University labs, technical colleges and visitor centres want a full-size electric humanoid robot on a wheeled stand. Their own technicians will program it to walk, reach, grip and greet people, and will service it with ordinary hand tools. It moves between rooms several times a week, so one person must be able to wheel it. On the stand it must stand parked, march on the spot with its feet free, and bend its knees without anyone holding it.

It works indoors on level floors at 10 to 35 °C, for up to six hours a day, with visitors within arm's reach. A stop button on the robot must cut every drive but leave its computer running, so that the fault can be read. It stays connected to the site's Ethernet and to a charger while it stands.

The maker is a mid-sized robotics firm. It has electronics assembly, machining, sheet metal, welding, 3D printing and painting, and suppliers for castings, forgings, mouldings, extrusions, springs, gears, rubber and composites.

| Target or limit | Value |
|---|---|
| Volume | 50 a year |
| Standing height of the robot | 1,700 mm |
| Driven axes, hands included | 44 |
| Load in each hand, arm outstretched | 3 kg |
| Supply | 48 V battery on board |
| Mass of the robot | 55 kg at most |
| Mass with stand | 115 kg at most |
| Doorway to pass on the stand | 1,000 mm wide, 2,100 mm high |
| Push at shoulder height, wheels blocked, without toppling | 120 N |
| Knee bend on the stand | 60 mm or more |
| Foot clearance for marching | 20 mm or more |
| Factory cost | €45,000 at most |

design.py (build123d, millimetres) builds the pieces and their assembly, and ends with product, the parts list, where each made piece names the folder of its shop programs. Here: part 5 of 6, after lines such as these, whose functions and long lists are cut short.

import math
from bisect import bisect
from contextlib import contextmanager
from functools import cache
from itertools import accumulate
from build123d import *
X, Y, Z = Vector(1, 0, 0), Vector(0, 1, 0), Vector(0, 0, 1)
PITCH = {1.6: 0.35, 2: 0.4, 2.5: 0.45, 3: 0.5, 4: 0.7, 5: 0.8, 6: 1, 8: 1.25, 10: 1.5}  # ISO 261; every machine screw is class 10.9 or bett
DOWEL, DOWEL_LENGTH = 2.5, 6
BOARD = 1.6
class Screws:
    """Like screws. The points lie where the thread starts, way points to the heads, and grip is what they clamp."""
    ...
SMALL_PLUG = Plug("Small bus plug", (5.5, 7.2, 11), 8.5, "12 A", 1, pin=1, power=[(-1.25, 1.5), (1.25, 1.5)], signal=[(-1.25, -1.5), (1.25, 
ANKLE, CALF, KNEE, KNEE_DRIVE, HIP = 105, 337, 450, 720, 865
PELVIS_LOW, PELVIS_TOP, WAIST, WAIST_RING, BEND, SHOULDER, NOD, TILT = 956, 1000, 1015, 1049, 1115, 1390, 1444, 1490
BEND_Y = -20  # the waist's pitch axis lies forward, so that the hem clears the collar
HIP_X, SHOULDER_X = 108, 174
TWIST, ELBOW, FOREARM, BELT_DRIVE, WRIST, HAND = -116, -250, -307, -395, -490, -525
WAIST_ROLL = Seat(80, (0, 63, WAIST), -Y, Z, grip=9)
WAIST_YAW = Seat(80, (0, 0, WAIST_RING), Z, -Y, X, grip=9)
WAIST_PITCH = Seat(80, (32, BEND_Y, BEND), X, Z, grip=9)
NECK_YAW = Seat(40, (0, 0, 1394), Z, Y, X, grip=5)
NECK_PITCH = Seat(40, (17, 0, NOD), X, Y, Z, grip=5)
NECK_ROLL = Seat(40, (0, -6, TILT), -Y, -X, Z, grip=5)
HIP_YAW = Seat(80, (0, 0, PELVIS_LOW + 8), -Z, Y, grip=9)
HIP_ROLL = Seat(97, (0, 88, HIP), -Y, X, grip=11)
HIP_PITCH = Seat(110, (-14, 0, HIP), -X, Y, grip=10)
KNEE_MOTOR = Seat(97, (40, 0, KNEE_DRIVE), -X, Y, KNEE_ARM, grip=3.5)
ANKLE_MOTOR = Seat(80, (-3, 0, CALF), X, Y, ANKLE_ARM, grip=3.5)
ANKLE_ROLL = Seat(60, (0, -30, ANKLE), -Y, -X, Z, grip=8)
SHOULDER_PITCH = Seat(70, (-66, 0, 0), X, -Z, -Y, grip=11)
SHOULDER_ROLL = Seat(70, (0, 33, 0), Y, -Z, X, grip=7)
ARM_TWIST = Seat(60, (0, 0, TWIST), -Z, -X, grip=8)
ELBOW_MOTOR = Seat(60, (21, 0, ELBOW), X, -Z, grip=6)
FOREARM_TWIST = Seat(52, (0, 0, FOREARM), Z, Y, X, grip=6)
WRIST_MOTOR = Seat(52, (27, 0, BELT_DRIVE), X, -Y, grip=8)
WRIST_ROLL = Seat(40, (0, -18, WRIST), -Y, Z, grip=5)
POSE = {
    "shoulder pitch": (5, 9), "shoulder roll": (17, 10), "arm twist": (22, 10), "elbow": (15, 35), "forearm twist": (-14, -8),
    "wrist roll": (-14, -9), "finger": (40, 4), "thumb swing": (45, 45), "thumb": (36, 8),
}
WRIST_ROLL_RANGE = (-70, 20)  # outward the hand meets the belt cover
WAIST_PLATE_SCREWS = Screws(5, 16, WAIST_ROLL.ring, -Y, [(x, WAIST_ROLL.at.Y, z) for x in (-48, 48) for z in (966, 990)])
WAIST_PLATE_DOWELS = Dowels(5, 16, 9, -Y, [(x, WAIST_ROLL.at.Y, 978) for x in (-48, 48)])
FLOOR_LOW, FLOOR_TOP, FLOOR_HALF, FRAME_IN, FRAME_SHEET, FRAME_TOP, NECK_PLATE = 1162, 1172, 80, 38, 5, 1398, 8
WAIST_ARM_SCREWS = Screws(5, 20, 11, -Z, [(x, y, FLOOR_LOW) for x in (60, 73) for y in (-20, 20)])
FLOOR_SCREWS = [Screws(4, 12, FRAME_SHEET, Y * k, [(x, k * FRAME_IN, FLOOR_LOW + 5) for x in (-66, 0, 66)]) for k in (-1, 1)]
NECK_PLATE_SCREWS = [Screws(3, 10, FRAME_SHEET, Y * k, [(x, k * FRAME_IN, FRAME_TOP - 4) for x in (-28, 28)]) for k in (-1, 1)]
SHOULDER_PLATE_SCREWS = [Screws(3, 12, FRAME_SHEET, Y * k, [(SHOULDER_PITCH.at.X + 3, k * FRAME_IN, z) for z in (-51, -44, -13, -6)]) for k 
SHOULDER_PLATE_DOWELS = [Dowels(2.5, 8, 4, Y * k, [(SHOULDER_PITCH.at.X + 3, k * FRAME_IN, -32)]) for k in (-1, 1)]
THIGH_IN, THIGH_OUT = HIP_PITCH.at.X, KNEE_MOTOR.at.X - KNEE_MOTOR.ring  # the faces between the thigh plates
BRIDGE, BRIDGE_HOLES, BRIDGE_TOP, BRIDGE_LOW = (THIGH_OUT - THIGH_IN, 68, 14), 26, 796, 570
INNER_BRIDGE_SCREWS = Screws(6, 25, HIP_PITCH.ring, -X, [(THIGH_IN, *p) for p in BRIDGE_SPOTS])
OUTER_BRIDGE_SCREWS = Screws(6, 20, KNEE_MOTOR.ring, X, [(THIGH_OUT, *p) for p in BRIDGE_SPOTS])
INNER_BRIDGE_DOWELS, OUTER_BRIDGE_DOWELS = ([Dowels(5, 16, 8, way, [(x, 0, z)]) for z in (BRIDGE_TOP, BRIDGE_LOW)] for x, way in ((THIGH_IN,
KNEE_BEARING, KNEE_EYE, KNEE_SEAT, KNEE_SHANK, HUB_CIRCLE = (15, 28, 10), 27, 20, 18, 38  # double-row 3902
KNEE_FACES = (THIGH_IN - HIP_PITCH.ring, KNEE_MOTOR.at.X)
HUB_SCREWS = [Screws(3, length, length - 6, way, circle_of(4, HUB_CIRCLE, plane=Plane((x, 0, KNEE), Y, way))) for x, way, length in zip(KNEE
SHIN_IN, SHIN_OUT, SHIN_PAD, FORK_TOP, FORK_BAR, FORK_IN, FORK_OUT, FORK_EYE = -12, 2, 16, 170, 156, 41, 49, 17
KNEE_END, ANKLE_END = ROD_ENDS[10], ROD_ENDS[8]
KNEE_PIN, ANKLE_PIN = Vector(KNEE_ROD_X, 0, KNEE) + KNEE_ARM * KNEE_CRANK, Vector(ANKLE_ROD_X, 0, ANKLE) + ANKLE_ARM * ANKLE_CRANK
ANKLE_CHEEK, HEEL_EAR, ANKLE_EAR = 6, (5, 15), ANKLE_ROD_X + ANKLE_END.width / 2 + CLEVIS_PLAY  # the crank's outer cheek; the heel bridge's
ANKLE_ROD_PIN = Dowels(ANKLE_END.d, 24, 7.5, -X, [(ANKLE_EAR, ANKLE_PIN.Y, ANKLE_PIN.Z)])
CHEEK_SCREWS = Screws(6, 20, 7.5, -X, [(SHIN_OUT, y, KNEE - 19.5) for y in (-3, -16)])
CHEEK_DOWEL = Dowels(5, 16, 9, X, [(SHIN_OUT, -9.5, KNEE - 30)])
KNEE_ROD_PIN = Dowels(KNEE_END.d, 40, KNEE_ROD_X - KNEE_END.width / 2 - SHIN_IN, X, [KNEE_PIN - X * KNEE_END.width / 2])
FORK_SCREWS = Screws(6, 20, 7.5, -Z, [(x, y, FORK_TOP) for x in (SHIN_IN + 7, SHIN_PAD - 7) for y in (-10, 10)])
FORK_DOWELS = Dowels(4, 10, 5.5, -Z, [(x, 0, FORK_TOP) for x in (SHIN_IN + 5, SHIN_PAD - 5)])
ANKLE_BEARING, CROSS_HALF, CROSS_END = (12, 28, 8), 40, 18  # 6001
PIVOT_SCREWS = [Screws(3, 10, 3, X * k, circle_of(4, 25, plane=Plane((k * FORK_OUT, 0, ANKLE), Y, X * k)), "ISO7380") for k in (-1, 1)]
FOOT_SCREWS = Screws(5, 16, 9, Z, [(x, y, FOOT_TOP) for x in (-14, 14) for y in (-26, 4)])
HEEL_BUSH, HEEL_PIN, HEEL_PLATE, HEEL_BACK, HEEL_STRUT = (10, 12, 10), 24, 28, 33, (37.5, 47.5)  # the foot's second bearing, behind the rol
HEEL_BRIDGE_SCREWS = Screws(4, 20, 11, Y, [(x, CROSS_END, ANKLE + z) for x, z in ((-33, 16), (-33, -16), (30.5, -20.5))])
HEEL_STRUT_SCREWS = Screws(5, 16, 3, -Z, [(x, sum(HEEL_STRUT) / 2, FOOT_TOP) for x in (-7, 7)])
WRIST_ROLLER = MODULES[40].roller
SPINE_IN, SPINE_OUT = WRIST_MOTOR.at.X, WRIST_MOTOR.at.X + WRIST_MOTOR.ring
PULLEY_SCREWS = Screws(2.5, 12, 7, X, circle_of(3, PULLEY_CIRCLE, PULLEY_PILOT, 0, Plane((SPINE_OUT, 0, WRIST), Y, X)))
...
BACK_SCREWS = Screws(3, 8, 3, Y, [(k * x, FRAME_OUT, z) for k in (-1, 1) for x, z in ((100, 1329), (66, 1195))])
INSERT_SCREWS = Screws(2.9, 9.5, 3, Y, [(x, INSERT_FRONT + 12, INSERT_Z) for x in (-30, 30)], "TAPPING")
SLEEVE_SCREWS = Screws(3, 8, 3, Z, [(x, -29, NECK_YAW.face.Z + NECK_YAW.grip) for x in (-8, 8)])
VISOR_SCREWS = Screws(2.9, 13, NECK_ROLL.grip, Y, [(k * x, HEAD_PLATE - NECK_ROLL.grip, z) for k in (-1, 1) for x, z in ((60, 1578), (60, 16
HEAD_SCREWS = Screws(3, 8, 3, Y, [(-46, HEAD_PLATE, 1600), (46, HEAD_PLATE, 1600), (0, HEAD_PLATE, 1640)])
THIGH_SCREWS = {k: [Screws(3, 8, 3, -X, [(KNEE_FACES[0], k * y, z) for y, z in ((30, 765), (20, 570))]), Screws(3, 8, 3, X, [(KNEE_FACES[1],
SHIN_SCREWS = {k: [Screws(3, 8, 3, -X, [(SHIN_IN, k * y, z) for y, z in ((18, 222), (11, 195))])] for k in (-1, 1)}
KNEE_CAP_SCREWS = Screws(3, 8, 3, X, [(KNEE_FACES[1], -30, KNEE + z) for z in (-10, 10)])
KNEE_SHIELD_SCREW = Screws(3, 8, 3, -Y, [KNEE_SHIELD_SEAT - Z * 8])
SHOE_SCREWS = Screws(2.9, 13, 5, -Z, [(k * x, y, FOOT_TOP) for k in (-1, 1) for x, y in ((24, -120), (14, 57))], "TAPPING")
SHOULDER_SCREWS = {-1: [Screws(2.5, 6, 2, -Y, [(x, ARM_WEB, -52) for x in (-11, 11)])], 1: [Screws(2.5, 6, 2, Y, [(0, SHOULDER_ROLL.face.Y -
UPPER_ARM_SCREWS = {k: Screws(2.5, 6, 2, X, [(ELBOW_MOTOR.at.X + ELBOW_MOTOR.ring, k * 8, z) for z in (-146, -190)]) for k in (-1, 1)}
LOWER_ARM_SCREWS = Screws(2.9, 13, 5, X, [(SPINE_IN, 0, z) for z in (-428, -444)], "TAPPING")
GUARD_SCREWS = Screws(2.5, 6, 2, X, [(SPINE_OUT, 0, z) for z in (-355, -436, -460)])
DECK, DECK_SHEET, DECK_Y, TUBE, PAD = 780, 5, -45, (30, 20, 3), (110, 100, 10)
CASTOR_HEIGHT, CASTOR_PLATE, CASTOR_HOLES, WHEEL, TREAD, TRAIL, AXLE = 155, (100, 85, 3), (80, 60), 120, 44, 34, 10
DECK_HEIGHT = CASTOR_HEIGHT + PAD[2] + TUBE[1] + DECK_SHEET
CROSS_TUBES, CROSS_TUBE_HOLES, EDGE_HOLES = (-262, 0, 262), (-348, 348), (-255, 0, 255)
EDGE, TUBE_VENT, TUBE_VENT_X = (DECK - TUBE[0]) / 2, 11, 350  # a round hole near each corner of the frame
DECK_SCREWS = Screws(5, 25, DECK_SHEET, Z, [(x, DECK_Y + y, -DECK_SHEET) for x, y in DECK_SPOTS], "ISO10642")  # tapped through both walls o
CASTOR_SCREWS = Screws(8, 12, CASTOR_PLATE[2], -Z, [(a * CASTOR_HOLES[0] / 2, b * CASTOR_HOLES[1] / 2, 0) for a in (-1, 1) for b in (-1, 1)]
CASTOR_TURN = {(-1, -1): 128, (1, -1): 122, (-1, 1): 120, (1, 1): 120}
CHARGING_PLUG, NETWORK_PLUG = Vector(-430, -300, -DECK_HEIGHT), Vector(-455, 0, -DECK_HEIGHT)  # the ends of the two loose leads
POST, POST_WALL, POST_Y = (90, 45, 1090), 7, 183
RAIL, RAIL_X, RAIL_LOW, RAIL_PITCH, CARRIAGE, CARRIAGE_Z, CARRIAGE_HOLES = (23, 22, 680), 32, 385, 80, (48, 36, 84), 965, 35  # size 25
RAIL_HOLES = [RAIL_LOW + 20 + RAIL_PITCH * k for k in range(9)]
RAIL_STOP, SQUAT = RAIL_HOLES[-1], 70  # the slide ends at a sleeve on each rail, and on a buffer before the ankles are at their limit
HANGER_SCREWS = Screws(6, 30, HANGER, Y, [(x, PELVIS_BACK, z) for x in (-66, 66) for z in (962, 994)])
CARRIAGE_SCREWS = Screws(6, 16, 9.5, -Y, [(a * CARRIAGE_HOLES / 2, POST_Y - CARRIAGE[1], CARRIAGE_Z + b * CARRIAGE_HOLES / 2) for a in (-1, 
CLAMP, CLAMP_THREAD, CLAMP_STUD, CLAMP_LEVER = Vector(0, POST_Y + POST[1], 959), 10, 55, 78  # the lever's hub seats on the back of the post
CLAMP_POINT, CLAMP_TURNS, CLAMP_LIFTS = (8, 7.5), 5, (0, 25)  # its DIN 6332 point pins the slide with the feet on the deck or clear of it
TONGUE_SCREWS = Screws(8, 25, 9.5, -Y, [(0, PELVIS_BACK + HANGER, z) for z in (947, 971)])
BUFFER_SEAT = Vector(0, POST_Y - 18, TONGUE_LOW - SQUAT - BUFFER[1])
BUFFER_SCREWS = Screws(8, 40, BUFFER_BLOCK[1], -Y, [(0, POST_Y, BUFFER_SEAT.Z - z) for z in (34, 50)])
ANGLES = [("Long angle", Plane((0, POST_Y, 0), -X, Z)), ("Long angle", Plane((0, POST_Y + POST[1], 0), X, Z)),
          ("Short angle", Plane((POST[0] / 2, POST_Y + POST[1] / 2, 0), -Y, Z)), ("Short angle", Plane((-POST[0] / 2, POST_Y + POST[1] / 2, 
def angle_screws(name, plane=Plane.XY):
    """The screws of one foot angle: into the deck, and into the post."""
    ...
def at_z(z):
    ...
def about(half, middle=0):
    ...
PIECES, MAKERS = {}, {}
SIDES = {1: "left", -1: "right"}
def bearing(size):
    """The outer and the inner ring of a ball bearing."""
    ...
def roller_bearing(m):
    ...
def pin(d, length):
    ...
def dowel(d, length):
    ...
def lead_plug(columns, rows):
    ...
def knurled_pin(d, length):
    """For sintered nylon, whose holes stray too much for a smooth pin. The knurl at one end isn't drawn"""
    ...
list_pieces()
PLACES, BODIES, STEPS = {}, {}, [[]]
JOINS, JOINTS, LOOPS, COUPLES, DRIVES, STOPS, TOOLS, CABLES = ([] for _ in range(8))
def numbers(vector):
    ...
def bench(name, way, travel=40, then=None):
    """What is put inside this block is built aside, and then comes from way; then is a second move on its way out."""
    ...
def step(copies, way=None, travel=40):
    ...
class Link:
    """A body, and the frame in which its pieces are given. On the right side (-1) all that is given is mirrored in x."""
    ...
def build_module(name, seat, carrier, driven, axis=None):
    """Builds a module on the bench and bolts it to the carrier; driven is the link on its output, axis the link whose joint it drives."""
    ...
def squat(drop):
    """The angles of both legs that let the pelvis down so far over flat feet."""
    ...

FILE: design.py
def build_trolley():
    deck = Link("trolley", Pos(0, 0, DECK_HEIGHT))
    under, middle = -DECK_SHEET - TUBE[1] - PAD[2], Vector(0, DECK_Y, -DECK_SHEET)
    edges = [deck.put("Edge tube", Z, Plane(middle - inward * EDGE, inward.cross(Z), Z)) for inward in (Y, X, -Y, -X)]
    JOINS.extend([a, b, "weld"] for a, b in zip(edges, edges[1:] + edges[:1]))  # MIG
    for y in CROSS_TUBES:
        JOINS.append([deck.put("Cross tube", Z, middle + Y * y, weld=edges[1]), edges[3], "weld"])
    corners = {(a, b): deck.on(Plane((a * (DECK - PAD[0]) / 2, DECK_Y + b * (DECK - PAD[1]) / 2, under))) for a, b in CASTOR_TURN}
    for (a, b), corner in corners.items():
        JOINS.append([corner.put("Castor pad", -Z, weld=edges[1 + b]), edges[2 + a], "weld"])
    for (a, b), corner in corners.items():
        name, axle = f"{'front' if b < 0 else 'rear'} {SIDES[a]}", (-TRAIL, 0, WHEEL / 2 - CASTOR_HEIGHT)
        fork = corner.hinge(f"{name} swivel", f"{name} castor", (0, 0, -14), Z, angle=CASTOR_TURN[a, b])
        wheel = fork.hinge(f"{name} wheel", f"{name} wheel", axle, Y)
        step([corner.copy("Castor plate"), fork.copy("Castor fork"), wheel.copy("Castor wheel", Plane(axle, X, Y))], -Z)
        corner.screw(CASTOR_SCREWS, aside=1.5)
    deck.put("Deck", Z)
    deck.screw(DECK_SCREWS)
    deck.put("Post", Z)
    for name, plane in ANGLES:
        deck.put(name, plane.y_dir, plane)
        deck.screw(*angle_screws(name, plane))
    for clip in DECK_CLIPS:
        deck.clip(clip)
    # The lever pins the slide for parking, wheeling and marching on the spot; it is screwed back only for knee bends. Its point bears the robot's 560 N at 75 MPa.
    travel = [-SQUAT, RAIL_STOP - 7 - CARRIAGE[2] / 2 - CARRIAGE_Z]
    pelvis = deck.slide("post slide", "pelvis", (0, POST_Y - RAIL[1], CARRIAGE_Z), Z, travel, holds_by=["Clamp lever-1", "Stop tongue-1"], after={"post clamp": 360 * CLAMP_TURNS, **squat(SQUAT)})
    lever = Link("clamp lever", deck.frame)
    JOINTS.append({"name": "post clamp", "type": "screw", "on": deck.body, "moves": lever.body, "at": numbers(deck.point(CLAMP)), "axis": numbers(Y), "pitch": PITCH[CLAMP_THREAD], "range": [0, 360 * CLAMP_TURNS]})
    for x in about(RAIL_X):
        step([deck.copy("Rail", (x, 0, 0)), carriage := pelvis.copy("Carriage", (x, 0, 0))], -Y)
        deck.screw(Screws(6, 20, 13, -Y, [(x, POST_Y, z) for z in RAIL_HOLES[:-2]]))
        sleeve = deck.put("Rail stop", -Y, Plane((x, POST_Y - RAIL[1], RAIL_STOP), X, -Y))
        deck.screw(Screws(6, 35, RAIL[1] + 6, -Y, [(x, POST_Y, RAIL_STOP)]))
    deck.put("Buffer block", -Y)
    deck.screw(BUFFER_SCREWS)
    buffer = deck.put("Buffer", Z, BUFFER_SEAT, travel=25)
    with bench("hanger set", -Y, 80):
        pelvis.put("Hanger")
        tongue = pelvis.put("Stop tongue", Y)
        pelvis.screw(TONGUE_SCREWS)
    for x in about(RAIL_X):
        pelvis.on(Plane((x, 0, 0))).screw(CARRIAGE_SCREWS)
    lever.put("Clamp lever", Y, Plane(CLAMP, -Z, Y), travel=CLAMP_STUD + 5)
    STOPS.extend({"joint": pelvis.joint, "at": at, "between": pair} for at, pair in zip(travel, ([tongue, buffer], [carriage, sleeve])))
    frame = pelvis.put("Pelvis", -Y)
    pelvis.screw(HANGER_SCREWS)
    pelvis.dowel(WAIST_PLATE_DOWELS, frame)
    for clip in PELVIS_CLIPS:
        pelvis.clip(clip)
    return deck, pelvis


def build_rod(name, piece, end, crank_link, lever_link, top, bottom):
    """The push rod from a crank's pin down to a lever's."""
    rod = crank_link.hinge(f"{name} rod", f"{name} rod", top, X)
    LOOPS.append({"between": [rod.body, lever_link.body], "at": numbers(rod.point(bottom)), "axis": numbers(rod.axis)})
    rod.put(piece, at=bottom + Z * end.gap)
    for eye, outward, link in ((top, Z, crank_link), (bottom, -Z, lever_link)):
        rod.put(f"Lock nut M{end.d}", outward, Plane(eye - outward * end.gap, Y, outward), travel=10)
        step([rod.copy(f"Rod end M{end.d}", Plane(eye, Y, outward)), link.copy(f"Rod end ball {end.d}", Plane(eye, Y, outward))], rod.way(outward), 25)


def build_leg(pelvis, side):
    s, flat = SIDES[side], Plane.XZ
    root = pelvis.limb((HIP_X, 0, 0), side)
    hip = root.hinge(f"{s} hip yaw", f"{s} hip", HIP_YAW.at, Z, (-45, 45))
    yoke = hip.hinge(f"{s} hip roll", f"{s} hip yoke", (0, 0, HIP), -Y, (-20, 40))
    thigh = yoke.hinge(f"{s} hip pitch", f"{s} thigh", (0, 0, HIP), -X, (-30, 100))
    shin = thigh.hinge(f"{s} knee", f"{s} shin", (0, 0, KNEE), X, (0, 120))
    cross = shin.hinge(f"{s} ankle pitch", f"{s} ankle", (0, 0, ANKLE), -X, (-40, 30))
    foot = cross.hinge(f"{s} ankle roll", f"{s} foot", (0, 0, ANKLE), -Y, (-20, 20))
    knee_crank = thigh.hinge(f"{s} knee crank", f"{s} knee crank", KNEE_MOTOR.at, X)
    ankle_crank = shin.hinge(f"{s} ankle crank", f"{s} ankle crank", ANKLE_MOTOR.at, -X)

    build_module(hip.joint, HIP_YAW, root, hip)
    hip.put("Hip bracket", -Z)
    hip.screw(HIP_YAW.output)
    hip.clip(HIP_CLIPS[0])
    build_module(yoke.joint, HIP_ROLL, hip, yoke)
    yoke.put("Hip yoke", -Y, twin=at_z(HIP))
    yoke.screw(HIP_ROLL.output)
    with bench(f"{s} leg", thigh.way(X), 10):
        plate = thigh.put("Thigh plate", twin=flat)
        build_module(shin.joint, KNEE_MOTOR, thigh, knee_crank, shin)
        for k, (word, z, flat_way) in enumerate((("upper", BRIDGE_TOP, Z), ("lower", BRIDGE_LOW, Y))):
            with bench(f"{s} {word} bridge", thigh.way(-X)):
                bridge = thigh.put("Thigh bridge", at=Plane(((THIGH_IN + THIGH_OUT) / 2, 0, z), X, flat_way))
                thigh.dowel(INNER_BRIDGE_DOWELS[k], bridge)
                thigh.dowel(OUTER_BRIDGE_DOWELS[k], bridge)
        thigh.screw(OUTER_BRIDGE_SCREWS)
        thigh.clip(THIGH_CLIP)
        knee_top, ankle_top = KNEE_PIN + Z * (KNEE_DRIVE - KNEE), ANKLE_PIN + Z * (CALF - ANKLE)
        rod_pin = dowel(ANKLE_ROD_PIN.d, ANKLE_ROD_PIN.length)
        with bench(f"{s} lower leg", thigh.way(-X), 100):
            frame = shin.put("Shin frame")
            axle = shin.put("Knee axle", -X, Plane((0, 0, KNEE), Y, X), travel=60, press=frame)
            for pins in (KNEE_ROD_PIN, CHEEK_DOWEL, FORK_DOWELS):
                shin.dowel(pins, frame)
            shin.put("Cable grommet", -X, Plane(SHIN_LEAD, Y, -X), travel=20, press=frame)
            shin.clip(SHIN_CLIP)
            build_module(cross.joint, ANKLE_MOTOR, shin, ankle_crank, cross)
            with bench(f"{s} ankle push rod", shin.way(X), 60):
                build_rod(f"{s} ankle", "Ankle rod", ANKLE_END, ankle_crank, cross, ankle_top, ANKLE_PIN)
                clevis = ankle_crank.put("Ankle crank", Z, ANKLE_MOTOR.turned.offset(ANKLE_MOTOR.module.rise))
                ankle_crank.put(rod_pin, X, Plane(ankle_top + X * (ANKLE_END.width / 2 + ANKLE_CHEEK), Y, -X), press=clevis)
            ankle_crank.screw(ANKLE_MOTOR.output)
            shin.put("Ankle fork", -Z, twin=flat)
            shin.screw(FORK_SCREWS)
            with bench(f"{s} ankle set", thigh.way(-Z), 100):
                block_ = cross.put("Ankle cross")
                rings = [cross.bearing(bearing(ANKLE_BEARING), shin, Plane((k * CROSS_HALF, 0, ANKLE), Y, -X * k), X * k, block_, 10) for k in (-1, 1)]
                build_module(foot.joint, ANKLE_ROLL, cross, foot)
                with bench(f"{s} heel set", cross.way(Y), 20):
                    bridge = cross.put("Heel bridge")
                    cross.put("Heel bush", Y, Plane((0, HEEL_BACK, ANKLE), X, -Y), travel=15, press=bridge)
                cross.screw(HEEL_BRIDGE_SCREWS)
            for ring, screws in zip(rings, PIVOT_SCREWS):
                shin.put("Ankle pivot", screws.way, Plane(screws.way * FORK_OUT + Z * ANKLE, Y, screws.way), travel=20, glue=ring)
                shin.screw(screws)
            cross.put(rod_pin, X, Plane(ANKLE_ROD_PIN.points[0] + X * ANKLE_ROD_PIN.deep, Y, -X), press=block_)
            with bench(f"{s} knee push rod", shin.way(X), 60):
                build_rod(f"{s} knee", "Knee rod", KNEE_END, knee_crank, shin, knee_top, KNEE_PIN)
                clevis = knee_crank.put("Knee crank", Z, KNEE_MOTOR.turned.offset(KNEE_MOTOR.module.rise))
                knee_crank.put(dowel(KNEE_END.d, 30), -X, Plane(knee_top - X * 15, Y, X), press=clevis)
            shin.put("Knee cheek", X)
            shin.screw(CHEEK_SCREWS)
        knee_crank.screw(KNEE_MOTOR.output)
        with bench(f"{s} thigh set", thigh.way(-X), 100):
            inner_plate = thigh.put("Thigh frame", twin=flat)
            build_module(thigh.joint, HIP_PITCH, thigh, yoke)
        thigh.screw(INNER_BRIDGE_SCREWS)
        faces = [Plane((x, 0, KNEE), Y, screws.way) for x, screws in zip(KNEE_FACES, HUB_SCREWS)]
        for face, seat in zip(faces, (inner_plate, plate)):  # both go on before the hubs, while an anvil reaches the axle's far end
            JOINS.append([thigh.bearing(bearing(KNEE_BEARING), shin, face.offset(-1 - KNEE_BEARING[2]), face.z_dir, seat, 15), axle, "press"])
        for face, hub, screws in zip(faces, ("Inner knee hub", "Outer knee hub"), HUB_SCREWS):
            thigh.put(hub, screws.way, face, travel=10)
            thigh.screw(screws)
        with bench(f"{s} foot set", foot.way(-Y), 4, then=foot.way(-Z * 130)):
            foot_plate = foot.put("Foot plate")
            foot.put("Foot bracket", Z)
            foot.screw(FOOT_SCREWS)
            strut = foot.put("Heel strut", Z)
            foot.screw(HEEL_STRUT_SCREWS)
            foot.put("Shoe", Z, travel=135)
            foot.screw(SHOE_SCREWS)
            foot.put("Sole", -Z, glue=foot_plate)
        foot.screw(ANKLE_ROLL.output)
        foot.put("Heel pin", Y, Plane((0, HEEL_STRUT[1] - HEEL_PIN, ANKLE), X, Y), press=strut)
        thigh.put("Knee cap", -Y, travel=60)
        thigh.screw(KNEE_CAP_SCREWS)
        thigh.limb(tuple(KNEE_SHIELD_SEAT), side).put("Knee shield", -Y)
        thigh.screw(KNEE_SHIELD_SCREW)
        for half, word in ((-1, "front"), (1, "back")):
            thigh.put(f"Thigh {word} cover", Y * half, travel=80)
            thigh.screw(*THIGH_SCREWS[half])
            shin.put(f"Shin {word} cover", Y * half, travel=80)
            shin.screw(*SHIN_SCREWS[half])
    yoke.screw(HIP_PITCH.output)  # a torque wrench reaches these from the front once the hip is turned toe-out
    return root, hip, yoke, thigh, shin, cross


def turned(point, angle):
    return Vector(point).rotate(Axis.Y, angle)


def build_finger(name, base, tip_piece, angle, fit, unit=("Finger actuator", "Actuator rod")):
    """One finger with its actuator, which fit puts in place. base has its origin in the knuckle, and the finger points to -z."""
    lift = lambda a: ACTUATOR_X * math.tan(math.radians(CURL / 2 - a))
    cross_pin = (ACTUATOR_X, 0, lift(angle))
    rod = base.slide(name, f"{name} actuator", cross_pin, -Z, (lift(angle) - lift(0), lift(angle) - lift(CURL)))
    phalanx = base.hinge(f"{name} knuckle", f"{name} phalanx", (0, 0, 0), Y, angle=angle)
    crank_pin = lambda curl: turned(turned(TIP_CRANK, curl) - Z * PHALANX, angle)
    curl = bisect(range(9000), LINK_LENGTH, key=lambda k: (crank_pin(k / 100) - ANCHOR).length) / 100
    tip = phalanx.hinge(f"{name} tip", f"{name} tip", (0, 0, -PHALANX), Y, angle=curl).on(Plane((0, 0, -PHALANX)))
    link = base.hinge(f"{name} link", f"{name} link", ANCHOR, Y)
    LOOPS.append({"type": "slot", "between": [phalanx.body, rod.body], "at": numbers(base.point(cross_pin)), "axis": numbers(link.axis), "along": numbers(phalanx.way(turned(X, -CURL / 2)))})
    LOOPS.append({"between": [link.body, tip.body], "at": numbers(tip.point(TIP_CRANK)), "axis": numbers(link.axis)})
    actuator = [base.copy(unit[0], (ACTUATOR_X, 0, ACTUATOR_Z)), rod.copy(unit[1], cross_pin)]
    step(actuator, base.way(fit), 50)
    DRIVES.append({"joint": name, "by": actuator, "rated": 100, "peak": 150, "speed": 11, "brake": False})
    with bench(f"{name} set", phalanx.way(turned(-X, -CURL / 2)), 25):
        fingertip = tip.put(tip_piece)
        link.put("Finger link", ANCHOR - crank_pin(curl), Plane(ANCHOR - Y * LINK_SHEET / 2, crank_pin(curl) - ANCHOR, Y), travel=15)
        tip.put(knurled_pin(LINK_PIN, 8), Y, Plane(TIP_CRANK - Y * 4, X, Y), travel=10, press=fingertip)
        channel = phalanx.put("Phalanx", X, travel=25)
        phalanx.put(pin(PIVOT_PIN, FINGER_WIDTH), Y, Plane((0, -FINGER_WIDTH / 2, -PHALANX), X, Y), travel=16, press=channel)
    return actuator[0]


def knuckle_pins(base, length, holder):
    for d, at in ((PIVOT_PIN, Vector()), (LINK_PIN, ANCHOR)):
        base.put(knurled_pin(d, length), Y, Plane(at - Y * length / 2, X, Y), travel=length + 2, press=holder)


def build_hand(hand, pose):
    s = SIDES[hand.side]
    palm = hand.put("Palm")
    thumb = hand.hinge(f"{s} thumb swing", f"{s} thumb base", THUMB_PIVOT, -Z, (0, 90), pose["thumb swing"])
    with bench(f"{s} whole thumb", thumb.way(-Y), 50):
        base = thumb.put("Thumb base")
        thumb.put("Thumb hub", Z, (THUMB_PIVOT.X, THUMB_PIVOT.Y, THUMB_TOP), travel=12, glue=base)
        JOINS.append([build_finger(f"{s} thumb", thumb.on(THUMB), "Thumb tip", pose["thumb"], -Z, ("Thumb actuator", "Thumb actuator rod")), base, "glue"])
        knuckle_pins(thumb.on(THUMB), 20, base)
    seat = (THUMB_PIVOT.X, THUMB_PIVOT.Y, GEAR_MOTOR_Z)
    motor = [hand.copy("Thumb motor", seat), thumb.copy("Thumb motor shaft", seat)]
    step(motor, hand.way(Z), 45)
    JOINS.append([motor[0], palm, "glue"])
    DRIVES.append({"joint": thumb.joint, "by": motor, "rated": 0.2, "peak": 0.4, "speed": 180, "brake": False})  # its spur gears run backward under a knock
    hand.put(knurled_pin(PIVOT_PIN, THUMB_PIN), -Z, (THUMB_PIVOT.X, THUMB_PIVOT.Y, PALM_END), press=palm)
    hand.put("Hand board", X, HAND_BOARD_SEAT)
    hand.screw(HAND_BOARD_SCREWS)
    for finger, place in FINGERS.items():
        build_finger(f"{s} {finger}", hand.on(Plane((0, place * FINGER_PITCH, KNUCKLE))), "Short fingertip" if finger == "little" else "Long fingertip", pose["finger"], X)
    knuckle_pins(hand.on(Plane((0, 0, KNUCKLE))), 80, palm)
    hand.put("Hand back", X)
    hand.screw(PALM_SCREWS)
    TOOLS.append({"on": palm, "at": numbers(hand.point((-18, 0, -51))), "payload_kg": 3})
    wire_hand(hand, thumb)


def shoulder_of(torso, side):
    root = torso.limb((SHOULDER_X, 0, SHOULDER), side)
    return root, root.hinge(f"{SIDES[side]} shoulder pitch", f"{SIDES[side]} shoulder", (0, 0, 0), -X, (-60, 170), POSE["shoulder pitch"][side < 0])


def build_arm(root, shoulder):
    side = root.side
    s, flat, pose = SIDES[side], Plane.XZ, {name: pair[side < 0] for name, pair in POSE.items()}
    turn = lambda link, joint, body, z, axis, limits: link.hinge(f"{s} {joint}", f"{s} {body}", (0, 0, z), axis, limits, pose.get(joint, 0))
    upper = turn(shoulder, "shoulder roll", "upper arm", 0, -Y, (-10, 120))
    lower = turn(upper, "arm twist", "elbow link", TWIST, Z, (-90, 90))
    elbow = turn(lower, "elbow", "elbow bracket", ELBOW, -X, (0, 120))
    forearm = turn(elbow, "forearm twist", "forearm", FOREARM, Z, (-90, 90))
    wrist = turn(forearm, "wrist pitch", "wrist", WRIST, -X, (-45, 45))
    hand = turn(wrist, "wrist roll", "hand", WRIST, -Y, WRIST_ROLL_RANGE)
    drive = turn(forearm, "wrist pulley", "wrist pulley", BELT_DRIVE, -X, None)
    idler = forearm.hinge(f"{s} belt idler", f"{s} belt idler", IDLER + X * (IDLER_FOOT + IDLER_BEARING[2] / 2), X)

    shoulder.put("Shoulder bracket", X, twin=Plane.XY)
    shoulder.screw(SHOULDER_PITCH.output)
    with bench(f"{s} arm", upper.way(-Y), 80):
        upper.put("Upper arm link")
        build_module(lower.joint, ARM_TWIST, upper, lower)
        build_module(upper.joint, SHOULDER_ROLL, upper, shoulder)
        lower.put("Elbow link", -Z, twin=flat)
        lower.screw(ARM_TWIST.output)
        build_module(elbow.joint, ELBOW_MOTOR, lower, elbow)
        with bench(f"{s} lower arm", elbow.way(X), 70):
            frame = forearm.put("Forearm frame", twin=flat)
            build_module(forearm.joint, FOREARM_TWIST, forearm, elbow)
            elbow.put("Elbow bracket", Z, twin=flat)
            elbow.screw(FOREARM_TWIST.output)
            build_module(wrist.joint, WRIST_MOTOR, forearm, drive, wrist)
            forearm.put("Forearm cover", -X, twin=flat, travel=65)
            forearm.screw(LOWER_ARM_SCREWS)
            ring = forearm.bearing(roller_bearing(WRIST_ROLL.module), wrist, Plane((SPINE_OUT - WRIST_ROLLER[2], 0, WRIST), Y, X), X, frame, 10)
            with bench(f"{s} wrist set", wrist.way(-X), 20):
                cradle = wrist.put("Wrist cradle", twin=at_z(WRIST), press=ring)
                wrist.put(pin(DOWEL, DOWEL_LENGTH), X, Plane(PULLEY_DOWEL - X * DOWEL_LENGTH / 2, Y, X), travel=8, press=cradle)
                build_module(hand.joint, WRIST_ROLL, wrist, hand)
            small = drive.put("Motor pulley", X, WRIST_MOTOR.turned.offset(WRIST_MOTOR.module.rise))
            drive.screw(WRIST_MOTOR.output)
            belt = forearm.put("Wrist belt", X, Plane((WRIST_MOTOR.face.X + 1, 0, IDLER.Z), Z * side, X))
            large = wrist.put("Wrist pulley", X, Plane((SPINE_OUT, 0, WRIST), Y, X))
            wrist.screw(PULLEY_SCREWS)
            with bench(f"{s} idler set", forearm.way(X), 20):
                bush = forearm.put("Idler bush", at=Plane(IDLER, Z, X))
                rings = [link.copy(ring, Plane(IDLER + X * IDLER_FOOT, Z, X)) for link, ring in zip((idler, forearm), bearing(IDLER_BEARING))]
                step(rings, forearm.way(-X), 15)
                JOINS.append([rings[1], bush, "glue"])
            forearm.screw(IDLER_SCREW)
            COUPLES.append({"follows": drive.joint, "drive": wrist.joint, "between": [small, large], "belt": belt})
            forearm.put("Belt guard", X, twin=flat)
            forearm.screw(GUARD_SCREWS)
            with bench(f"{s} hand set", hand.way(-Y), 60):
                palm = hand.limb((0, 0, HAND), side)
                build_hand(palm, pose)
                hand.put("Hand bracket", Z)
                palm.screw(HAND_SCREWS)
            hand.screw(WRIST_ROLL.output)
        elbow.screw(ELBOW_MOTOR.output)
        for half, word in ((-1, "front"), (1, "back")):
            upper.put(f"Shoulder {word} cover", Y * half, travel=80)
            upper.screw(*SHOULDER_SCREWS[half])
            lower.put("Upper arm cover " + "AB"[half * side > 0], Y * half, twin=flat)
            lower.screw(UPPER_ARM_SCREWS[half])
    shoulder.screw(SHOULDER_ROLL.output)
    return root, shoulder, upper, lower, elbow, forearm, wrist, hand


def build_trunk(pelvis):
    collar = pelvis.hinge("waist roll", "waist collar", (0, 0, WAIST), Y, (-20, 20))
    waist = collar.hinge("waist yaw", "waist", (0, 0, WAIST_RING), Z, (-90, 90))
    torso = waist.hinge("waist pitch", "torso", (0, BEND_Y, BEND), X, (-15, 45))
    with bench("waist set", -Y, 150):
        pelvis.put("Waist plate")
        build_module(collar.joint, WAIST_ROLL, pelvis, collar)
    pelvis.screw(WAIST_PLATE_SCREWS)
    collar.put("Waist collar", -Y)
    collar.screw(WAIST_ROLL.output)
    build_module(waist.joint, WAIST_YAW, collar, waist)
    waist.put("Waist bracket", Z)
    waist.screw(WAIST_YAW.output)
    build_module(torso.joint, WAIST_PITCH, waist, torso)
    return collar, waist, torso

def build_torso(torso, neck, shoulders):
    with bench("torso frame", X, 20):
        torso.put("Torso floor")
        torso.put("Waist arm", -Z)
        torso.screw(WAIST_ARM_SCREWS)
        battery = torso.put("Battery", Z)
        torso.screw(BATTERY_SCREWS, BATTERY_BOLT)
        torso.put("Battery plug", Z, Plane(BATTERY_SOCKET + (0, XT90[2] / 2, XT90_PROUD - XT90[1] / 2), X, -Y), press=battery)  # its contacts grip it, as they do the other plugs
        torso.put(lead_plug(2, 1), Z, ENABLE_SOCKET + Z * (2 - LEAD_PLUG_HEIGHT), travel=10, press=battery)
        torso.put("Torso back plate", Y)
        torso.screw(FLOOR_SCREWS[1])
        for root, shoulder in shoulders:
            with bench(f"{shoulder.body} set", -Y, 90):
                plate = root.put("Shoulder plate", twin=Plane.XZ)
                for pins in SHOULDER_PLATE_DOWELS:
                    root.dowel(pins, plate)
                build_module(shoulder.joint, SHOULDER_PITCH, root, shoulder)
            root.screw(SHOULDER_PLATE_SCREWS[1])
        with bench("neck set", -Y, 90):
            torso.put("Neck plate")
            build_module(neck.joint, NECK_YAW, torso, neck)
        torso.screw(NECK_PLATE_SCREWS[1])
        torso.put("Torso front plate", -Y)
        torso.screw(FLOOR_SCREWS[0], NECK_PLATE_SCREWS[0])
        for root, _ in shoulders:
            root.screw(SHOULDER_PLATE_SCREWS[0])
        step([torso.copy("Fan spacer", Plane(p, X, Y)) for p in FAN_SCREWS.points], Y)
        for piece, screws in (("Fan", FAN_SCREWS), ("Attitude sensor", SENSOR_SCREWS), ("Computer", COMPUTER_SCREWS)):
            unit = torso.put(piece, screws.way)
            torso.screw(screws)
        for piece, port, (_, length, thick) in (("Network plug", NETWORK_PORT, RJ45), ("USB plug", USB_PORT, USB_PLUG)):
            torso.put(piece, -Z, Plane(port + (0, thick / 2, PORT_DEPTH - length / 2), X, -Y), travel=PORT_DEPTH + 5, press=unit)
        step([torso.copy("Board spacer", Plane(p, X, Y)) for p in POWER_SCREWS.points], Y)
        with bench("power set", Y):
            board = torso.put("Power board", at=POWER_SEAT)
            for branch in BRANCHES.values():
                torso.on(POWER_SEAT).put(branch.plug.name, Z, (*branch.spot, BOARD), travel=5, solder=board)
            for name, spot in BOLTED_FUSES.items():
                holder = torso.on(POWER_SEAT).on(Plane((*spot, BOARD)))
                for p in FUSE_SCREWS.points:
                    holder.put("Fuse terminal", Z, (p.X, 0, 0), travel=5, solder=board)
                holder.put("Main fuse" if name == "main" else "Leg fuse", Z, Z * TERMINAL[2], travel=10)
                holder.screw(FUSE_SCREWS)
            torso.on(POWER_SEAT).put(SMALL_PLUG.name, Z, (*CHARGER_SPOT, BOARD), travel=5, solder=board)
            for x, y, *pins in LEAD_PLUGS.values():
                torso.on(POWER_SEAT).put(lead_plug(*pins), Z, (x, y, BOARD), travel=5, solder=board)
        torso.screw(POWER_SCREWS)
        for clip in BACK_CLIPS:
            torso.clip(clip)
    torso.screw(WAIST_PITCH.output)


def build_head(torso, neck):
    link = neck.hinge("neck pitch", "neck link", (0, 0, NOD), X, (-30, 30))
    head = link.hinge("neck roll", "head", (0, 0, TILT), Y, (-30, 30))
    neck.put("Neck bracket", Z)
    neck.screw(NECK_YAW.output)
    build_module(link.joint, NECK_PITCH, neck, link)
    link.put("Neck link", X, travel=8)
    link.screw(NECK_PITCH.output)
    build_module(head.joint, NECK_ROLL, link, head)
    neck.put("Neck sleeve", Z.rotate(Axis.X, -2), travel=120)  # from a little behind, past the roll module's plugs
    neck.screw(SLEEVE_SCREWS)
    head.put("Head plate", -Y)
    head.screw(NECK_ROLL.output)
    for piece, way, screws in (("Camera", -Y, CAMERA_SCREWS), ("Visor", -Y, VISOR_SCREWS), ("Head shell", (Y + Z).normalized(), HEAD_SCREWS)):
        head.put(piece, way, travel=100)
        head.screw(screws)
    return link, head


def close_torso(torso):
    """Both shells also come off past the raised arms, for battery, computer and power board; the back's four leads unplug."""
    with bench("chest set", -Y, 110):
        torso.put("Chest shell")
        torso.put("Chest insert", -Y)
        torso.screw(INSERT_SCREWS)
    torso.screw(CHEST_SCREWS, *FLANK_SCREWS)
    with bench("back set", Y, 90):
        torso.put("Back shell")
        for piece, nut, seat in (("Stop button", "Stop button nut", STOP_SEAT), ("Start button", "Panel nut", START_SEAT), ("Main switch", "Panel nut", MAIN_SEAT)):
            torso.put(piece, Y, Plane(seat, X, Y))
            torso.put(nut, -Y, Plane(seat - Y * PANEL, X, -Y))
        torso.put("Charging socket", -Y, Plane(CHARGE_SEAT, X, Y), travel=20)
        torso.put("Panel nut", Y, Plane(CHARGE_SEAT, X, Y))
    torso.screw(BACK_SCREWS)
    torso.put("Charger plug", Y, Plane(CHARGE_SEAT, X, Y))


# ================================================================ Wiring
def cable(d, *stations, finish="black rubber"):
    """A cable through stations (link, point, direction). Without a direction it runs on from the station before to the one after."""
    points = [link.point(at) for link, at, _ in stations]
    ways = [link.way(way) if way else (points[k] - points[k - 1]).normalized() + (points[k + 1] - points[k]).normalized() for k, (link, _, way) in enumerate(stations)]
    CABLES.append({"d": d, "finish": finish, "through": [[station[0].body, numbers(p), numbers(way.normalized())] for station, p, way in zip(stations, points, ways)]})


def via(link, *points):
    return [(link, p, None) for p in points]


def out_of(link, plug, toward, socket=1):
    """The station where a lead leaves a bus plug, at the end that looks toward. plug is a module's seat, or the name of a branch on the power board."""
    plane = POWER_SEAT if plug in BRANCHES else plug.plane
    sense = round(plane.y_dir.dot(toward))
    if plug in BRANCHES:
        kind = BRANCHES[plug].plug
        middle = Vector(*BRANCHES[plug].spot, BOARD + kind.lead)
    else:
        m, kind = plug.module, plug.module.plug
        middle = m.sockets[sense > 0 if kind.step.Y else socket] + Z * (m.z_cap - kind.lead)
    return link, plane.from_local_coords(middle + Y * sense * kind.length / 2), plane.y_dir * sense


def into(link, plug, toward, socket=0):
    link, at, way = out_of(link, plug, toward, socket)
    return link, at, -way


def through(link, seat):
    """The way through a module's hollow shaft, from its cap to its output."""
    return [(link, seat.at + seat.way * z, seat.way) for z in (seat.module.z_cap - 1, seat.module.rise - seat.module.bore / 2)]


def held(link, clip, way):
    return [(link, clip.eye + way * half, way) for half in about(CLIP_WIDTH / 2)]


def coupled(link, at, way):
    """The stations through an in-line plug, at which a limb's cable parts."""
    at, way, length = Vector(at), Vector(way).normalized(), INLINE_PLUG[2]
    link.put("Inline plug", -X, Plane(at - way * length / 2, z_dir=way), travel=10)
    return [(link, at + way * half, way) for half in about(length / 2)]


def header(torso, name):
    return torso, POWER_SEAT.from_local_coords((*LEAD_PLUGS[name][:2], BOARD + LEAD_PLUG_HEIGHT)), Y


def hand_pad(name):
    return HAND_BOARD_SEAT.from_local_coords((*HAND_PADS[name], BOARD))


def wire_hand(hand, thumb):
    tail = lambda finger: (hand, (ACTUATOR_X - 3.5, FINGERS[finger] * FINGER_PITCH, ACTUATOR_TAIL), Z)
    pad = lambda name, beside=0: (hand, hand_pad(name) + Y * beside, -Z - X)
    cable(1.2, tail("index"), *via(hand, (4, -25, -21), (4, -19, -20), (4, 4, -21), (1, 16, -23), (0, 18, -32)), pad("index"))
    cable(1.2, tail("middle"), *via(hand, (3, -4, -20), (1, 10, -22), (-1, 14, -25), (-2, 15, -33)), pad("middle"))
    cable(1.2, tail("ring"), *via(hand, (3, 12, -21), (1, 16, -21), (-1, 18, -25), (-1, 14, -33)), pad("ring"))
    cable(1.2, tail("little"), *via(hand, (3, 26, -22), (1, 22, -21), (-1, 19, -25), (-2, 21, -33)), pad("little"))
    cable(1.2, (thumb, THUMB.from_local_coords(THUMB_LEAD), THUMB.y_dir), *via(hand, (-10, -31, -43), (-3, -39, -40), (1, -32, -32), (1, -29, -27), (-1, -23, -22), (-1, 10, -20), (-1, 21, -22), (-1, 20, -33)), pad("thumb"))
    for beside, d, colour in ((0, 1.2, "black rubber"), (-1.1, 0.8, "red plastic"), (1.1, 0.8, "black plastic")):  # the thumb motor's encoder lead, and its plus and minus
        lead = hand.limb((0, 0, beside), hand.side)
        cable(d, (lead, (THUMB_PIVOT.X + GEAR_MOTOR[0] / 2, THUMB_PIVOT.Y - 3, -7), X), *via(lead, (2, -15, -13), (1, -14, -20), (0, -11, -23), (2, 10, -24), (1, 16, -27), (-1, 16, -36)), pad("thumb swing", beside), finish=colour)


def wire_leg(torso, root, hip, yoke, thigh, shin, cross):
    trunk = torso.limb((0, 0, 0), root.side)
    # Between its two clips the cable hangs in a loop of 400 beside the post; the waist's farthest pose takes 320 of it
    cable(LEG_CABLE, out_of(torso, f"{SIDES[root.side]} leg", -Z), (trunk, (40, 54, 1189), (0, -0.7, -1)), *held(trunk, BACK_CLIPS[0], -Z), *via(trunk, (51, 43, 1098)),
          *via(root, (-38, 82, 1062), (-36, 174, 1099), (-36, 225, 1056), (-35, 175, 1010)), *held(root.limb((-HIP_X, 0, 0), root.side), PELVIS_CLIPS[0], -Y), *via(root, (-46, 54, 1019), (-35, 27, 1027)), into(root, HIP_YAW, -X))
    cable(LEG_CABLE, out_of(root, HIP_YAW, X), *via(root, (32, 33, 1033), (45, 62, 1055), (37, 96, 1053), (30, 110, 1032), (29, 103, 1007), (39, 57, 983), (44, 50, 970)), *via(hip, (49, 52, 955), (51, 62, 943)),
          *held(hip, HIP_CLIPS[0], Y), *via(hip, (44, 124, 936), (28, 158, 912)), into(hip, HIP_ROLL, Z))
    cable(LEG_CABLE, out_of(hip, HIP_ROLL, -Z), *via(hip, (53, 156, 821), (85, 133, 827)), *via(thigh, (80, 81, 899), (73, 41, 906)), into(thigh, HIP_PITCH, Z))
    cable(LEG_CABLE, out_of(thigh, HIP_PITCH, -Z), *via(thigh, (84, 31, 815), (109, 30, 777)), into(thigh, KNEE_MOTOR, Z, 1))
    cable(CALF_CABLE, out_of(thigh, KNEE_MOTOR, -Z, 0), *via(thigh, (111, 22, 665), (75, 22, 630)), *held(thigh, THIGH_CLIP, -Z), *via(thigh, (49, 7, 514), (64, -11, 483)), *via(shin, (79, -6, 440), (64, 2, 402)),
          *((shin, SHIN_LEAD - X * deep, -X) for deep in (0, SHIN_OUT - SHIN_IN)), *via(shin, (-46, 10, 393), (-64, 15, 377)), into(shin, ANKLE_MOTOR, Z))
    # From its clip to the roll module the cable bows out behind the fork, in a loop of 146 that takes up the ankle's pitch
    cable(ARM_CABLE, out_of(shin, ANKLE_MOTOR, -Z), *via(shin, (-62, 19, 291), (-34, 12, 270)), *held(shin, SHIN_CLIP, SHIN_CLIP_WAY), *via(shin, (-15, 46, 209), (-13, 57, 178)),
          *via(cross, (-12, 32, 143)), into(cross, ANKLE_ROLL, Z))


def wire_arm(torso, root, shoulder, upper, lower, elbow, forearm, wrist, hand):
    cable(ARM_CABLE, out_of(torso, f"{SIDES[root.side]} arm", Z), *via(root, (-130, 56, -65), (-126, 40, -24)), into(root, SHOULDER_PITCH, Y))
    cable(ELBOW_CABLE, out_of(root, SHOULDER_PITCH, -Y), *via(root, (-130, -26, -25), (-141, -34, -25), (-153, -34, -19), (-159, -26, -10), (-156, -15, -4), (-141, -2, -4)), *through(root, SHOULDER_PITCH),
          *via(shoulder, (-50, 5, 0), (-43, 17, 0), (-43, 44, 0), (-33, 60, 0), (-18, 63, 0), (-4, 53, 0)), *((link, at, -way) for link, at, way in through(upper, SHOULDER_ROLL)[::-1]),
          *via(upper, (-3, -33, -4), (-10, -41, -18), (-8, -41, -36), (3, -40, -45), (17, -38, -43), (24, -34, -32), (20, -29, -20)), into(upper, SHOULDER_ROLL, X))
    cable(ELBOW_CABLE, out_of(upper, SHOULDER_ROLL, -X), *via(upper, (-20, -28, -25), (-27, -30, -35), (-27, -29, -49), (-22, -21, -59)), into(upper, ARM_TWIST, -Y, 1))
    cable(ELBOW_CABLE, out_of(upper, ARM_TWIST, Y, 0), *via(upper, (-2, 25, -61), (18, 24, -59), (32, -5, -61), (30, -21, -45), (14, -23, -36), (-1, -14, -42)), *through(upper, ARM_TWIST),
          *via(lower, (1, 0, -176), (-14, -14, -203)), *coupled(lower, (-38, -28, -222), (-1, -0.7, -1.3)), *via(lower, (-46, -34, -243), (-38, -25, -259)), into(lower, ELBOW_MOTOR, -Y))
    cable(WRIST_CABLE, out_of(lower, ELBOW_MOTOR, Y), *via(lower, (-36, 19, -266), (-46, 25, -263), (-57, 23, -265)), *coupled(lower, (-64, 8, -277), (-0.2, -1, -0.9)), *via(lower, (-63, -4, -292), (-47, -2, -307)),
          *via(forearm, (-23, 24, -308), (5, 32, -310), (25, 23, -321), (26, 24, -348), (20, 17, -358)), into(forearm, FOREARM_TWIST, X))
    cable(WRIST_CABLE, out_of(forearm, FOREARM_TWIST, -X), *via(forearm, (-21, 6, -361), (-27, -7, -371)), into(forearm, WRIST_MOTOR, Z))
    cable(WRIST_CABLE, out_of(forearm, WRIST_MOTOR, -Z), *via(forearm, (-22, -13, -423), (-10, 8, -443)), *via(wrist, (-34, 21, -464), (-34, 26, -473), (-26, 30, -480)), into(wrist, WRIST_ROLL, -X))
    cable(WRIST_CABLE, out_of(wrist, WRIST_ROLL, X), *via(wrist, (21, 34, -484), (25, 47, -493), (15, 53, -503)), *via(hand, (0, 44, -508), (-1, 21, -517), (0, 16, -526), (1, 18, -541), (1, 20, -560)), (hand, hand_pad("supply") + Z * HAND, -2 * Z - X))


def wire(deck, pelvis, collar, waist, torso, neck, link, head, legs, arms):
    for leg in legs:
        wire_leg(torso, *leg)
    for arm in arms:
        wire_arm(torso, *arm)
    cable(ARM_CABLE, out_of(torso, "waist", -Z), *via(torso, (-25, 61, 1172), (-27, 56, 1141), (-30, 28, 1126)), into(waist, WAIST_PITCH, Y))  # long enough for the deepest bow
    cable(ARM_CABLE, out_of(waist, WAIST_PITCH, -Y), *via(waist, (-46, -57, 1118), (-63, -20, 1084), (-29, 9, 1084), (-7, 7, 1074)), *((link, at, -way) for link, at, way in through(collar, WAIST_YAW)[::-1]),
          *via(collar, (3, 9, 971), (20, 20, 963), (40, 18, 969), (47, 3, 979), (36, -13, 986)), into(collar, WAIST_YAW, X))
    cable(ARM_CABLE, out_of(collar, WAIST_YAW, -X), *via(collar, (-42, -11, 979)), *via(pelvis, (-51, 31, 1003), (-47, 67, 1033), (-48, 117, 1039)), into(pelvis, WAIST_ROLL, -X))
    cable(NECK_CABLE, out_of(torso, "neck", Z), *via(torso, (-15, 51, 1321), (-16, 43, 1341), (-22, 21, 1347)), into(torso, NECK_YAW, -X))
    cable(NECK_CABLE, out_of(torso, NECK_YAW, X), *via(torso, (28, 4, 1343), (24, -11, 1331), (2, -8, 1332)), *through(torso, NECK_YAW), *via(neck, (-4, 3, 1413), (-25, 10, 1423)), into(neck, NECK_PITCH, -Z))
    cable(NECK_CABLE, out_of(neck, NECK_PITCH, Z), *via(link, (-28, 19, 1471), (-27, 26, 1517), (-13, 37, 1518)), into(link, NECK_ROLL, Z))
    top, face = COMPUTER_Z + COMPUTER[2] / 2, NETWORK_PORT.Y
    for k, colour in ((1, "red plastic"), (-1, "black plastic")):  # plus and minus
        heavy, light = (torso.on(Plane((k * half, 0, 0))) for half in (BATTERY_PADS[1][0], 1))
        pad = POWER_SEAT.from_local_coords((0, BATTERY_PADS[1][1], BOARD + BATTERY_CABLE / 3))
        cable(BATTERY_CABLE, (heavy, BATTERY_SOCKET + Z * XT90_PROUD, Z), *via(heavy, (0, 10, 1339), (0, 23, 1346), (0, 37, 1343), (0, 48, 1329), (0, 55, 1298)), (heavy, pad, -Y - 2 * Z), finish=colour)
        cable(1.4, header(light, "fan"), *via(light, (-15, 67, 1300)), (light, (-15, FAN_BACK - 5, FAN_Z - FAN[0] / 2), Z), finish=colour)
    cable(4, header(torso, "computer"), *via(torso, (20, 77, 1303), (14, 65, 1324), (15, 39, 1327), (24, 15, 1328), (27, -18, 1329), (22, -43, 1331)), (torso, (20, face, top), -Z))
    cable(1.4, (torso, (0, face, top), Z), *via(torso, (-8, -41, 1338), (-28, 0, 1362)), *((torso, CAMERA_LEAD - Z * deep, Z) for deep in (NECK_PLATE, 0)), *via(torso, (-38, 8, 1412)),
          *via(neck, (-30, -20, 1418), (-6, -30, 1439)), *via(head, (-6, -27, 1490), (-30, -44, 1540)), (head, (-24, HEAD_PLATE - 17, CAMERA_Z - CAMERA[2] / 2), Z))
    cable(3, (torso, USB_PORT + Z * (PORT_DEPTH - USB_PLUG[1]), -Z), *via(torso, (36, -54, 1180), (19, -53, 1169)), (torso, (7, face + 4, SENSOR_Z - SENSOR[2] / 2), Z))
    cable(3, header(torso, "stop"), *via(torso, (68, 73, 1279), (80, 58, 1298), (82, 32, 1312), (80, 26, 1338)), (torso, STOP_SEAT - Y * STOP_DEPTH, Y))
    cable(2.4, header(torso, "start"), *via(torso, (-68, 71, 1279), (-80, 54, 1298), (-85, 31, 1311), (-74, 23, 1341)), (torso, START_SEAT - Y * BUTTON_DEPTH, Y))
    cable(2.4, (torso, ENABLE_SOCKET + Z * 2, Z), *via(torso, (-57, 28, 1341), (-53, 42, 1341)), (torso, MAIN_SEAT + (3, 3 - BUTTON_DEPTH, 1.4), -Z))
    cable(3, (torso, POWER_SEAT.from_local_coords((CHARGER_SPOT[0], CHARGER_SPOT[1] - SMALL_PLUG.length / 2, BOARD + SMALL_PLUG.lead)), -Z), (torso, CHARGE_SEAT + (0, 2 - SOCKET_DEPTH, 5.5), -Z))
    cable(5, (torso, CHARGE_SEAT + Y * CHARGER_PLUG, Y), *via(torso, (30, 129, 1115), (48, 113, 1072)), *via(pelvis, (57, 96, 1010), (57, 94, 950)),
          *via(deck, (46, 100, 860), (70, 130, 420), (43, 112, 78)), (deck, (-50, 110, 3), -X), *held(deck, DECK_CLIPS[0], -X), (deck, (-385, 120, 3), -X), *via(deck, (-434, 37, -83)), (deck, CHARGING_PLUG + Y * 11 + Z * 4, -Y))
    cable(5, (torso, NETWORK_PORT + Z * (PORT_DEPTH - RJ45[1]), -Z), *via(torso, (-44, -54, 1168), (-66, -10, 1120), (-52, 42, 1072)), *via(pelvis, (-56, 90, 1025), (-57, 94, 952)),
          *via(deck, (-44, 102, 860), (-52, 130, 420), (-78, 137, 86)), (deck, (-160, 165, 3), -X), *held(deck, DECK_CLIPS[1], -X), (deck, (-385, 170, 3), -X), *via(deck, (-456, 127, -102)), (deck, NETWORK_PLUG + Y * 15 + Z * 4, -Y), finish="#2a46c8 plastic")
    deck.put("Charging plug", Z, CHARGING_PLUG)
    deck.put("Network plug", Z, NETWORK_PLUG)


def build_robot():
    deck, pelvis = build_trolley()
    legs = [build_leg(pelvis, side) for side in SIDES]
    collar, waist, torso = build_trunk(pelvis)
    neck = torso.hinge("neck yaw", "neck", NECK_YAW.at, Z, (-90, 90))
    shoulders = [shoulder_of(torso, side) for side in SIDES]
    build_torso(torso, neck, shoulders)
    link, head = build_head(torso, neck)
    close_torso(torso)
    arms = [build_arm(*pair) for pair in shoulders]
    wire(deck, pelvis, collar, waist, torso, neck, link, head, legs, arms)


def copies(piece):
    maker, *sizes = MAKERS[piece]
    part = maker(*sizes)
    return [place * part for place in PLACES[piece]]


def moves(hand="", **values):
    return {f"{hand} {joint.replace('_', ' ')}".strip(): value for joint, value in values.items()}


def stride(hand, lift):
    """One leg lifted (1) or put down (0), with its sole kept level."""
    return moves(hand, hip_yaw=10 * lift, hip_roll=8 * lift, hip_pitch=50 * lift, knee=72 * lift, ankle_pitch=22 * lift, ankle_roll=-8 * lift)


def grip(hand, stroke):
    return moves(hand, **dict.fromkeys(FINGERS, stroke), thumb=0.7 * stroke)


def show():
    acts = [({**stride("left", 1), **moves("right", shoulder_pitch=50, shoulder_roll=6, elbow=5, forearm_twist=20, wrist_pitch=-20), **grip("left", -5),
              **moves("left", shoulder_roll=12, elbow=40), **moves(waist_yaw=-18, waist_pitch=10, neck_yaw=-25, neck_pitch=8)}, 1.5),
            ({**stride("left", 0), **grip("right", 4.5), **moves("right", thumb_swing=-8, wrist_roll=15)}, 1),
            ({**stride("right", 1), **moves("right", shoulder_pitch=25, elbow=55, arm_twist=-15, forearm_twist=-50, wrist_pitch=15),
              **moves("left", shoulder_pitch=60, shoulder_roll=30, arm_twist=25, elbow=85, forearm_twist=-50, wrist_pitch=25, thumb_swing=-30),
              **moves(waist_yaw=20, waist_pitch=0, waist_roll=-5, neck_yaw=25, neck_pitch=0, neck_roll=5)}, 1.6),
            ({**stride("right", 0), **grip("right", 0), **moves("left", arm_twist=-20, wrist_pitch=-25, wrist_roll=-20)}, 1)]
    rest = {drive["joint"]: 0 for drive in DRIVES}
    acts.append((rest, 1.4))
    poses = list(accumulate((move for move, _ in acts), dict.__or__, initial=rest))
    return [{"move": pose, "seconds": seconds} for pose, (_, seconds) in zip(poses[1:], acts)]


if __name__ == "__main__":
    build_robot()
    assembly = Compound(children=[
        *copies("Edge tube"),  # Edge tube
        *copies("Cross tube"),  # Cross tube
        *copies("Castor pad"),  # Castor pad
        *copies("Castor plate"),  # Castor plate
        *copies("Castor fork"),  # Castor fork
        *copies("Castor wheel"),  # Castor wheel
        *copies("Cap screw M8x12"),  # Cap screw M8x12
        *copies("Deck"),  # Deck
        *copies("Countersunk screw M5x25"),  # Countersunk screw M5x25
        *copies("Post"),  # Post
        *copies("Long angle"),  # Long angle
        *copies("Button screw M5x10"),  # Button screw M5x10
        *copies("Button screw M6x12"),  # Button screw M6x12
        *copies("Short angle"),  # Short angle
        *copies("Cable clip 5"),  # Cable clip 5
        *copies("Button screw M3x6"),  # Button screw M3x6
        *copies("Rail"),  # Rail
        *copies("Carriage"),  # Carriage
        *copies("Cap screw M6x20"),  # Cap screw M6x20
        *copies("Rail stop"),  # Rail stop
        *copies("Cap screw M6x35"),  # Cap screw M6x35
        *copies("Buffer block"),  # Buffer block
        *copies("Cap screw M8x40"),  # Cap screw M8x40
        *copies("Buffer"),  # Buffer
        *copies("Hanger"),  # Hanger
        *copies("Stop tongue"),  # Stop tongue
        *copies("Cap screw M8x25"),  # Cap screw M8x25
        *copies("Cap screw M6x16"),  # Cap screw M6x16
        *copies("Clamp lever"),  # Clamp lever
        *copies("Pelvis"),  # Pelvis
        *copies("Cap screw M6x30"),  # Cap screw M6x30
        *copies("Dowel 5x16"),  # Dowel 5x16
        *copies("Cable clip 8"),  # Cable clip 8
        *copies("Gear case 80"),  # Gear case 80
        *copies("Lip seal 80"),  # Lip seal 80
        *copies("Roller bearing 40 outer ring"),  # Roller bearing 40 outer ring
        *copies("Roller bearing 40 inner ring"),  # Roller bearing 40 inner ring
        *copies("Outer clamp ring 80"),  # Outer clamp ring 80
        *copies("Output shaft 80"),  # Output shaft 80
        *copies("Inner clamp ring 80"),  # Inner clamp ring 80
        *copies("Pin 2.5x6"),  # Pin 2.5x6
        *copies("Dowel 3x10"),  # Dowel 3x10
        *copies("Flexspline 80"),  # Flexspline 80
        *copies("Cap screw M4x10"),  # Cap screw M4x10
        *copies("Circular spline 80"),  # Circular spline 80
        *copies("Motor housing 80"),  # Motor housing 80
        *copies("Bearing 6704 outer ring"),  # Bearing 6704 outer ring
        *copies("Bearing 6704 inner ring"),  # Bearing 6704 inner ring
        *copies("Stator 80"),  # Stator 80
        *copies("Rotor shaft 80"),  # Rotor shaft 80
        *copies("Rotor 80"),  # Rotor 80
        *copies("Bearing 6702 outer ring"),  # Bearing 6702 outer ring
        *copies("Bearing 6702 inner ring"),  # Bearing 6702 inner ring
        *copies("Encoder ring 27"),  # Encoder ring 27
        *copies("Rotor spacer 20"),  # Rotor spacer 20
        *copies("Wave generator 80"),  # Wave generator 80
        *copies("Cap screw M2.5x30"),  # Cap screw M2.5x30
        *copies("Encoder disc 15"),  # Encoder disc 15
        *copies("Drive board 80"),  # Drive board 80
        *copies("Heavy bus plug"),  # Heavy bus plug
        *copies("Module cap 80"),  # Module cap 80
        *copies("Cap screw M2x10"),  # Cap screw M2x10
        *copies("Cap screw M3x40"),  # Cap screw M3x40
        *copies("Hip bracket"),  # Hip bracket
        *copies("Cap screw M4x16"),  # Cap screw M4x16
        *copies("Gear case 97"),  # Gear case 97
        *copies("Lip seal 97"),  # Lip seal 97
        *copies("Roller bearing 50 outer ring"),  # Roller bearing 50 outer ring
        *copies("Roller bearing 50 inner ring"),  # Roller bearing 50 inner ring
        *copies("Outer clamp ring 97"),  # Outer clamp ring 97
        *copies("Output shaft 97"),  # Output shaft 97
        *copies("Inner clamp ring 97"),  # Inner clamp ring 97
        *copies("Dowel 4x12"),  # Dowel 4x12
        *copies("Flexspline 97"),  # Flexspline 97
        *copies("Cap screw M5x12"),  # Cap screw M5x12
        *copies("Circular spline 97"),  # Circular spline 97
        *copies("Motor housing 97"),  # Motor housing 97
        *copies("Stator 97"),  # Stator 97
        *copies("Rotor shaft 97"),  # Rotor shaft 97
        *copies("Rotor 97"),  # Rotor 97
        *copies("Encoder ring 34"),  # Encoder ring 34
        *copies("Wave generator 97"),  # Wave generator 97
        *copies("Drive board 97"),  # Drive board 97
        *copies("Module cap 97"),  # Module cap 97
        *copies("Cap screw M4x45"),  # Cap screw M4x45
        *copies("Hip yoke"),  # Hip yoke
        *copies("Cap screw M4x20"),  # Cap screw M4x20
        *copies("Thigh plate"),  # Thigh plate
        *copies("Thigh bridge"),  # Thigh bridge
        *copies("Cable clip 7"),  # Cable clip 7
        *copies("Shin frame left"),  # Shin frame left
        *copies("Knee axle"),  # Knee axle
        *copies("Dowel 10x40"),  # Dowel 10x40
        *copies("Dowel 4x10"),  # Dowel 4x10
        *copies("Cable grommet"),  # Cable grommet
        *copies("Cable clip 5.5"),  # Cable clip 5.5
        *copies("Ankle rod"),  # Ankle rod
        *copies("Lock nut M8"),  # Lock nut M8
        *copies("Rod end M8"),  # Rod end M8
        *copies("Rod end ball 8"),  # Rod end ball 8
        *copies("Ankle crank"),  # Ankle crank
        *copies("Dowel 8x24"),  # Dowel 8x24
        *copies("Ankle fork"),  # Ankle fork
        *copies("Ankle cross left"),  # Ankle cross left
        *copies("Bearing 6001 outer ring"),  # Bearing 6001 outer ring
        *copies("Bearing 6001 inner ring"),  # Bearing 6001 inner ring
        *copies("Gear case 60"),  # Gear case 60
        *copies("Lip seal 60"),  # Lip seal 60
        *copies("Roller bearing 25 outer ring"),  # Roller bearing 25 outer ring
        *copies("Roller bearing 25 inner ring"),  # Roller bearing 25 inner ring
        *copies("Outer clamp ring 60"),  # Outer clamp ring 60
        *copies("Output shaft 60"),  # Output shaft 60
        *copies("Inner clamp ring 60"),  # Inner clamp ring 60
        *copies("Dowel 2.5x8"),  # Dowel 2.5x8
        *copies("Flexspline 60"),  # Flexspline 60
        *copies("Cap screw M3x8"),  # Cap screw M3x8
        *copies("Circular spline 60"),  # Circular spline 60
        *copies("Motor housing 60"),  # Motor housing 60
        *copies("Stator 60"),  # Stator 60
        *copies("Rotor shaft 60"),  # Rotor shaft 60
        *copies("Rotor 60"),  # Rotor 60
        *copies("Bearing 6700 outer ring"),  # Bearing 6700 outer ring
        *copies("Bearing 6700 inner ring"),  # Bearing 6700 inner ring
        *copies("Encoder ring 22"),  # Encoder ring 22
        *copies("Rotor spacer 15"),  # Rotor spacer 15
        *copies("Wave generator 60"),  # Wave generator 60
        *copies("Cap screw M2.5x20"),  # Cap screw M2.5x20
        *copies("Encoder disc 10"),  # Encoder disc 10
        *copies("Drive board 60"),  # Drive board 60
        *copies("Bus plug"),  # Bus plug
        *copies("Module cap 60"),  # Module cap 60
        *copies("Heel bridge left"),  # Heel bridge left
        *copies("Heel bush"),  # Heel bush
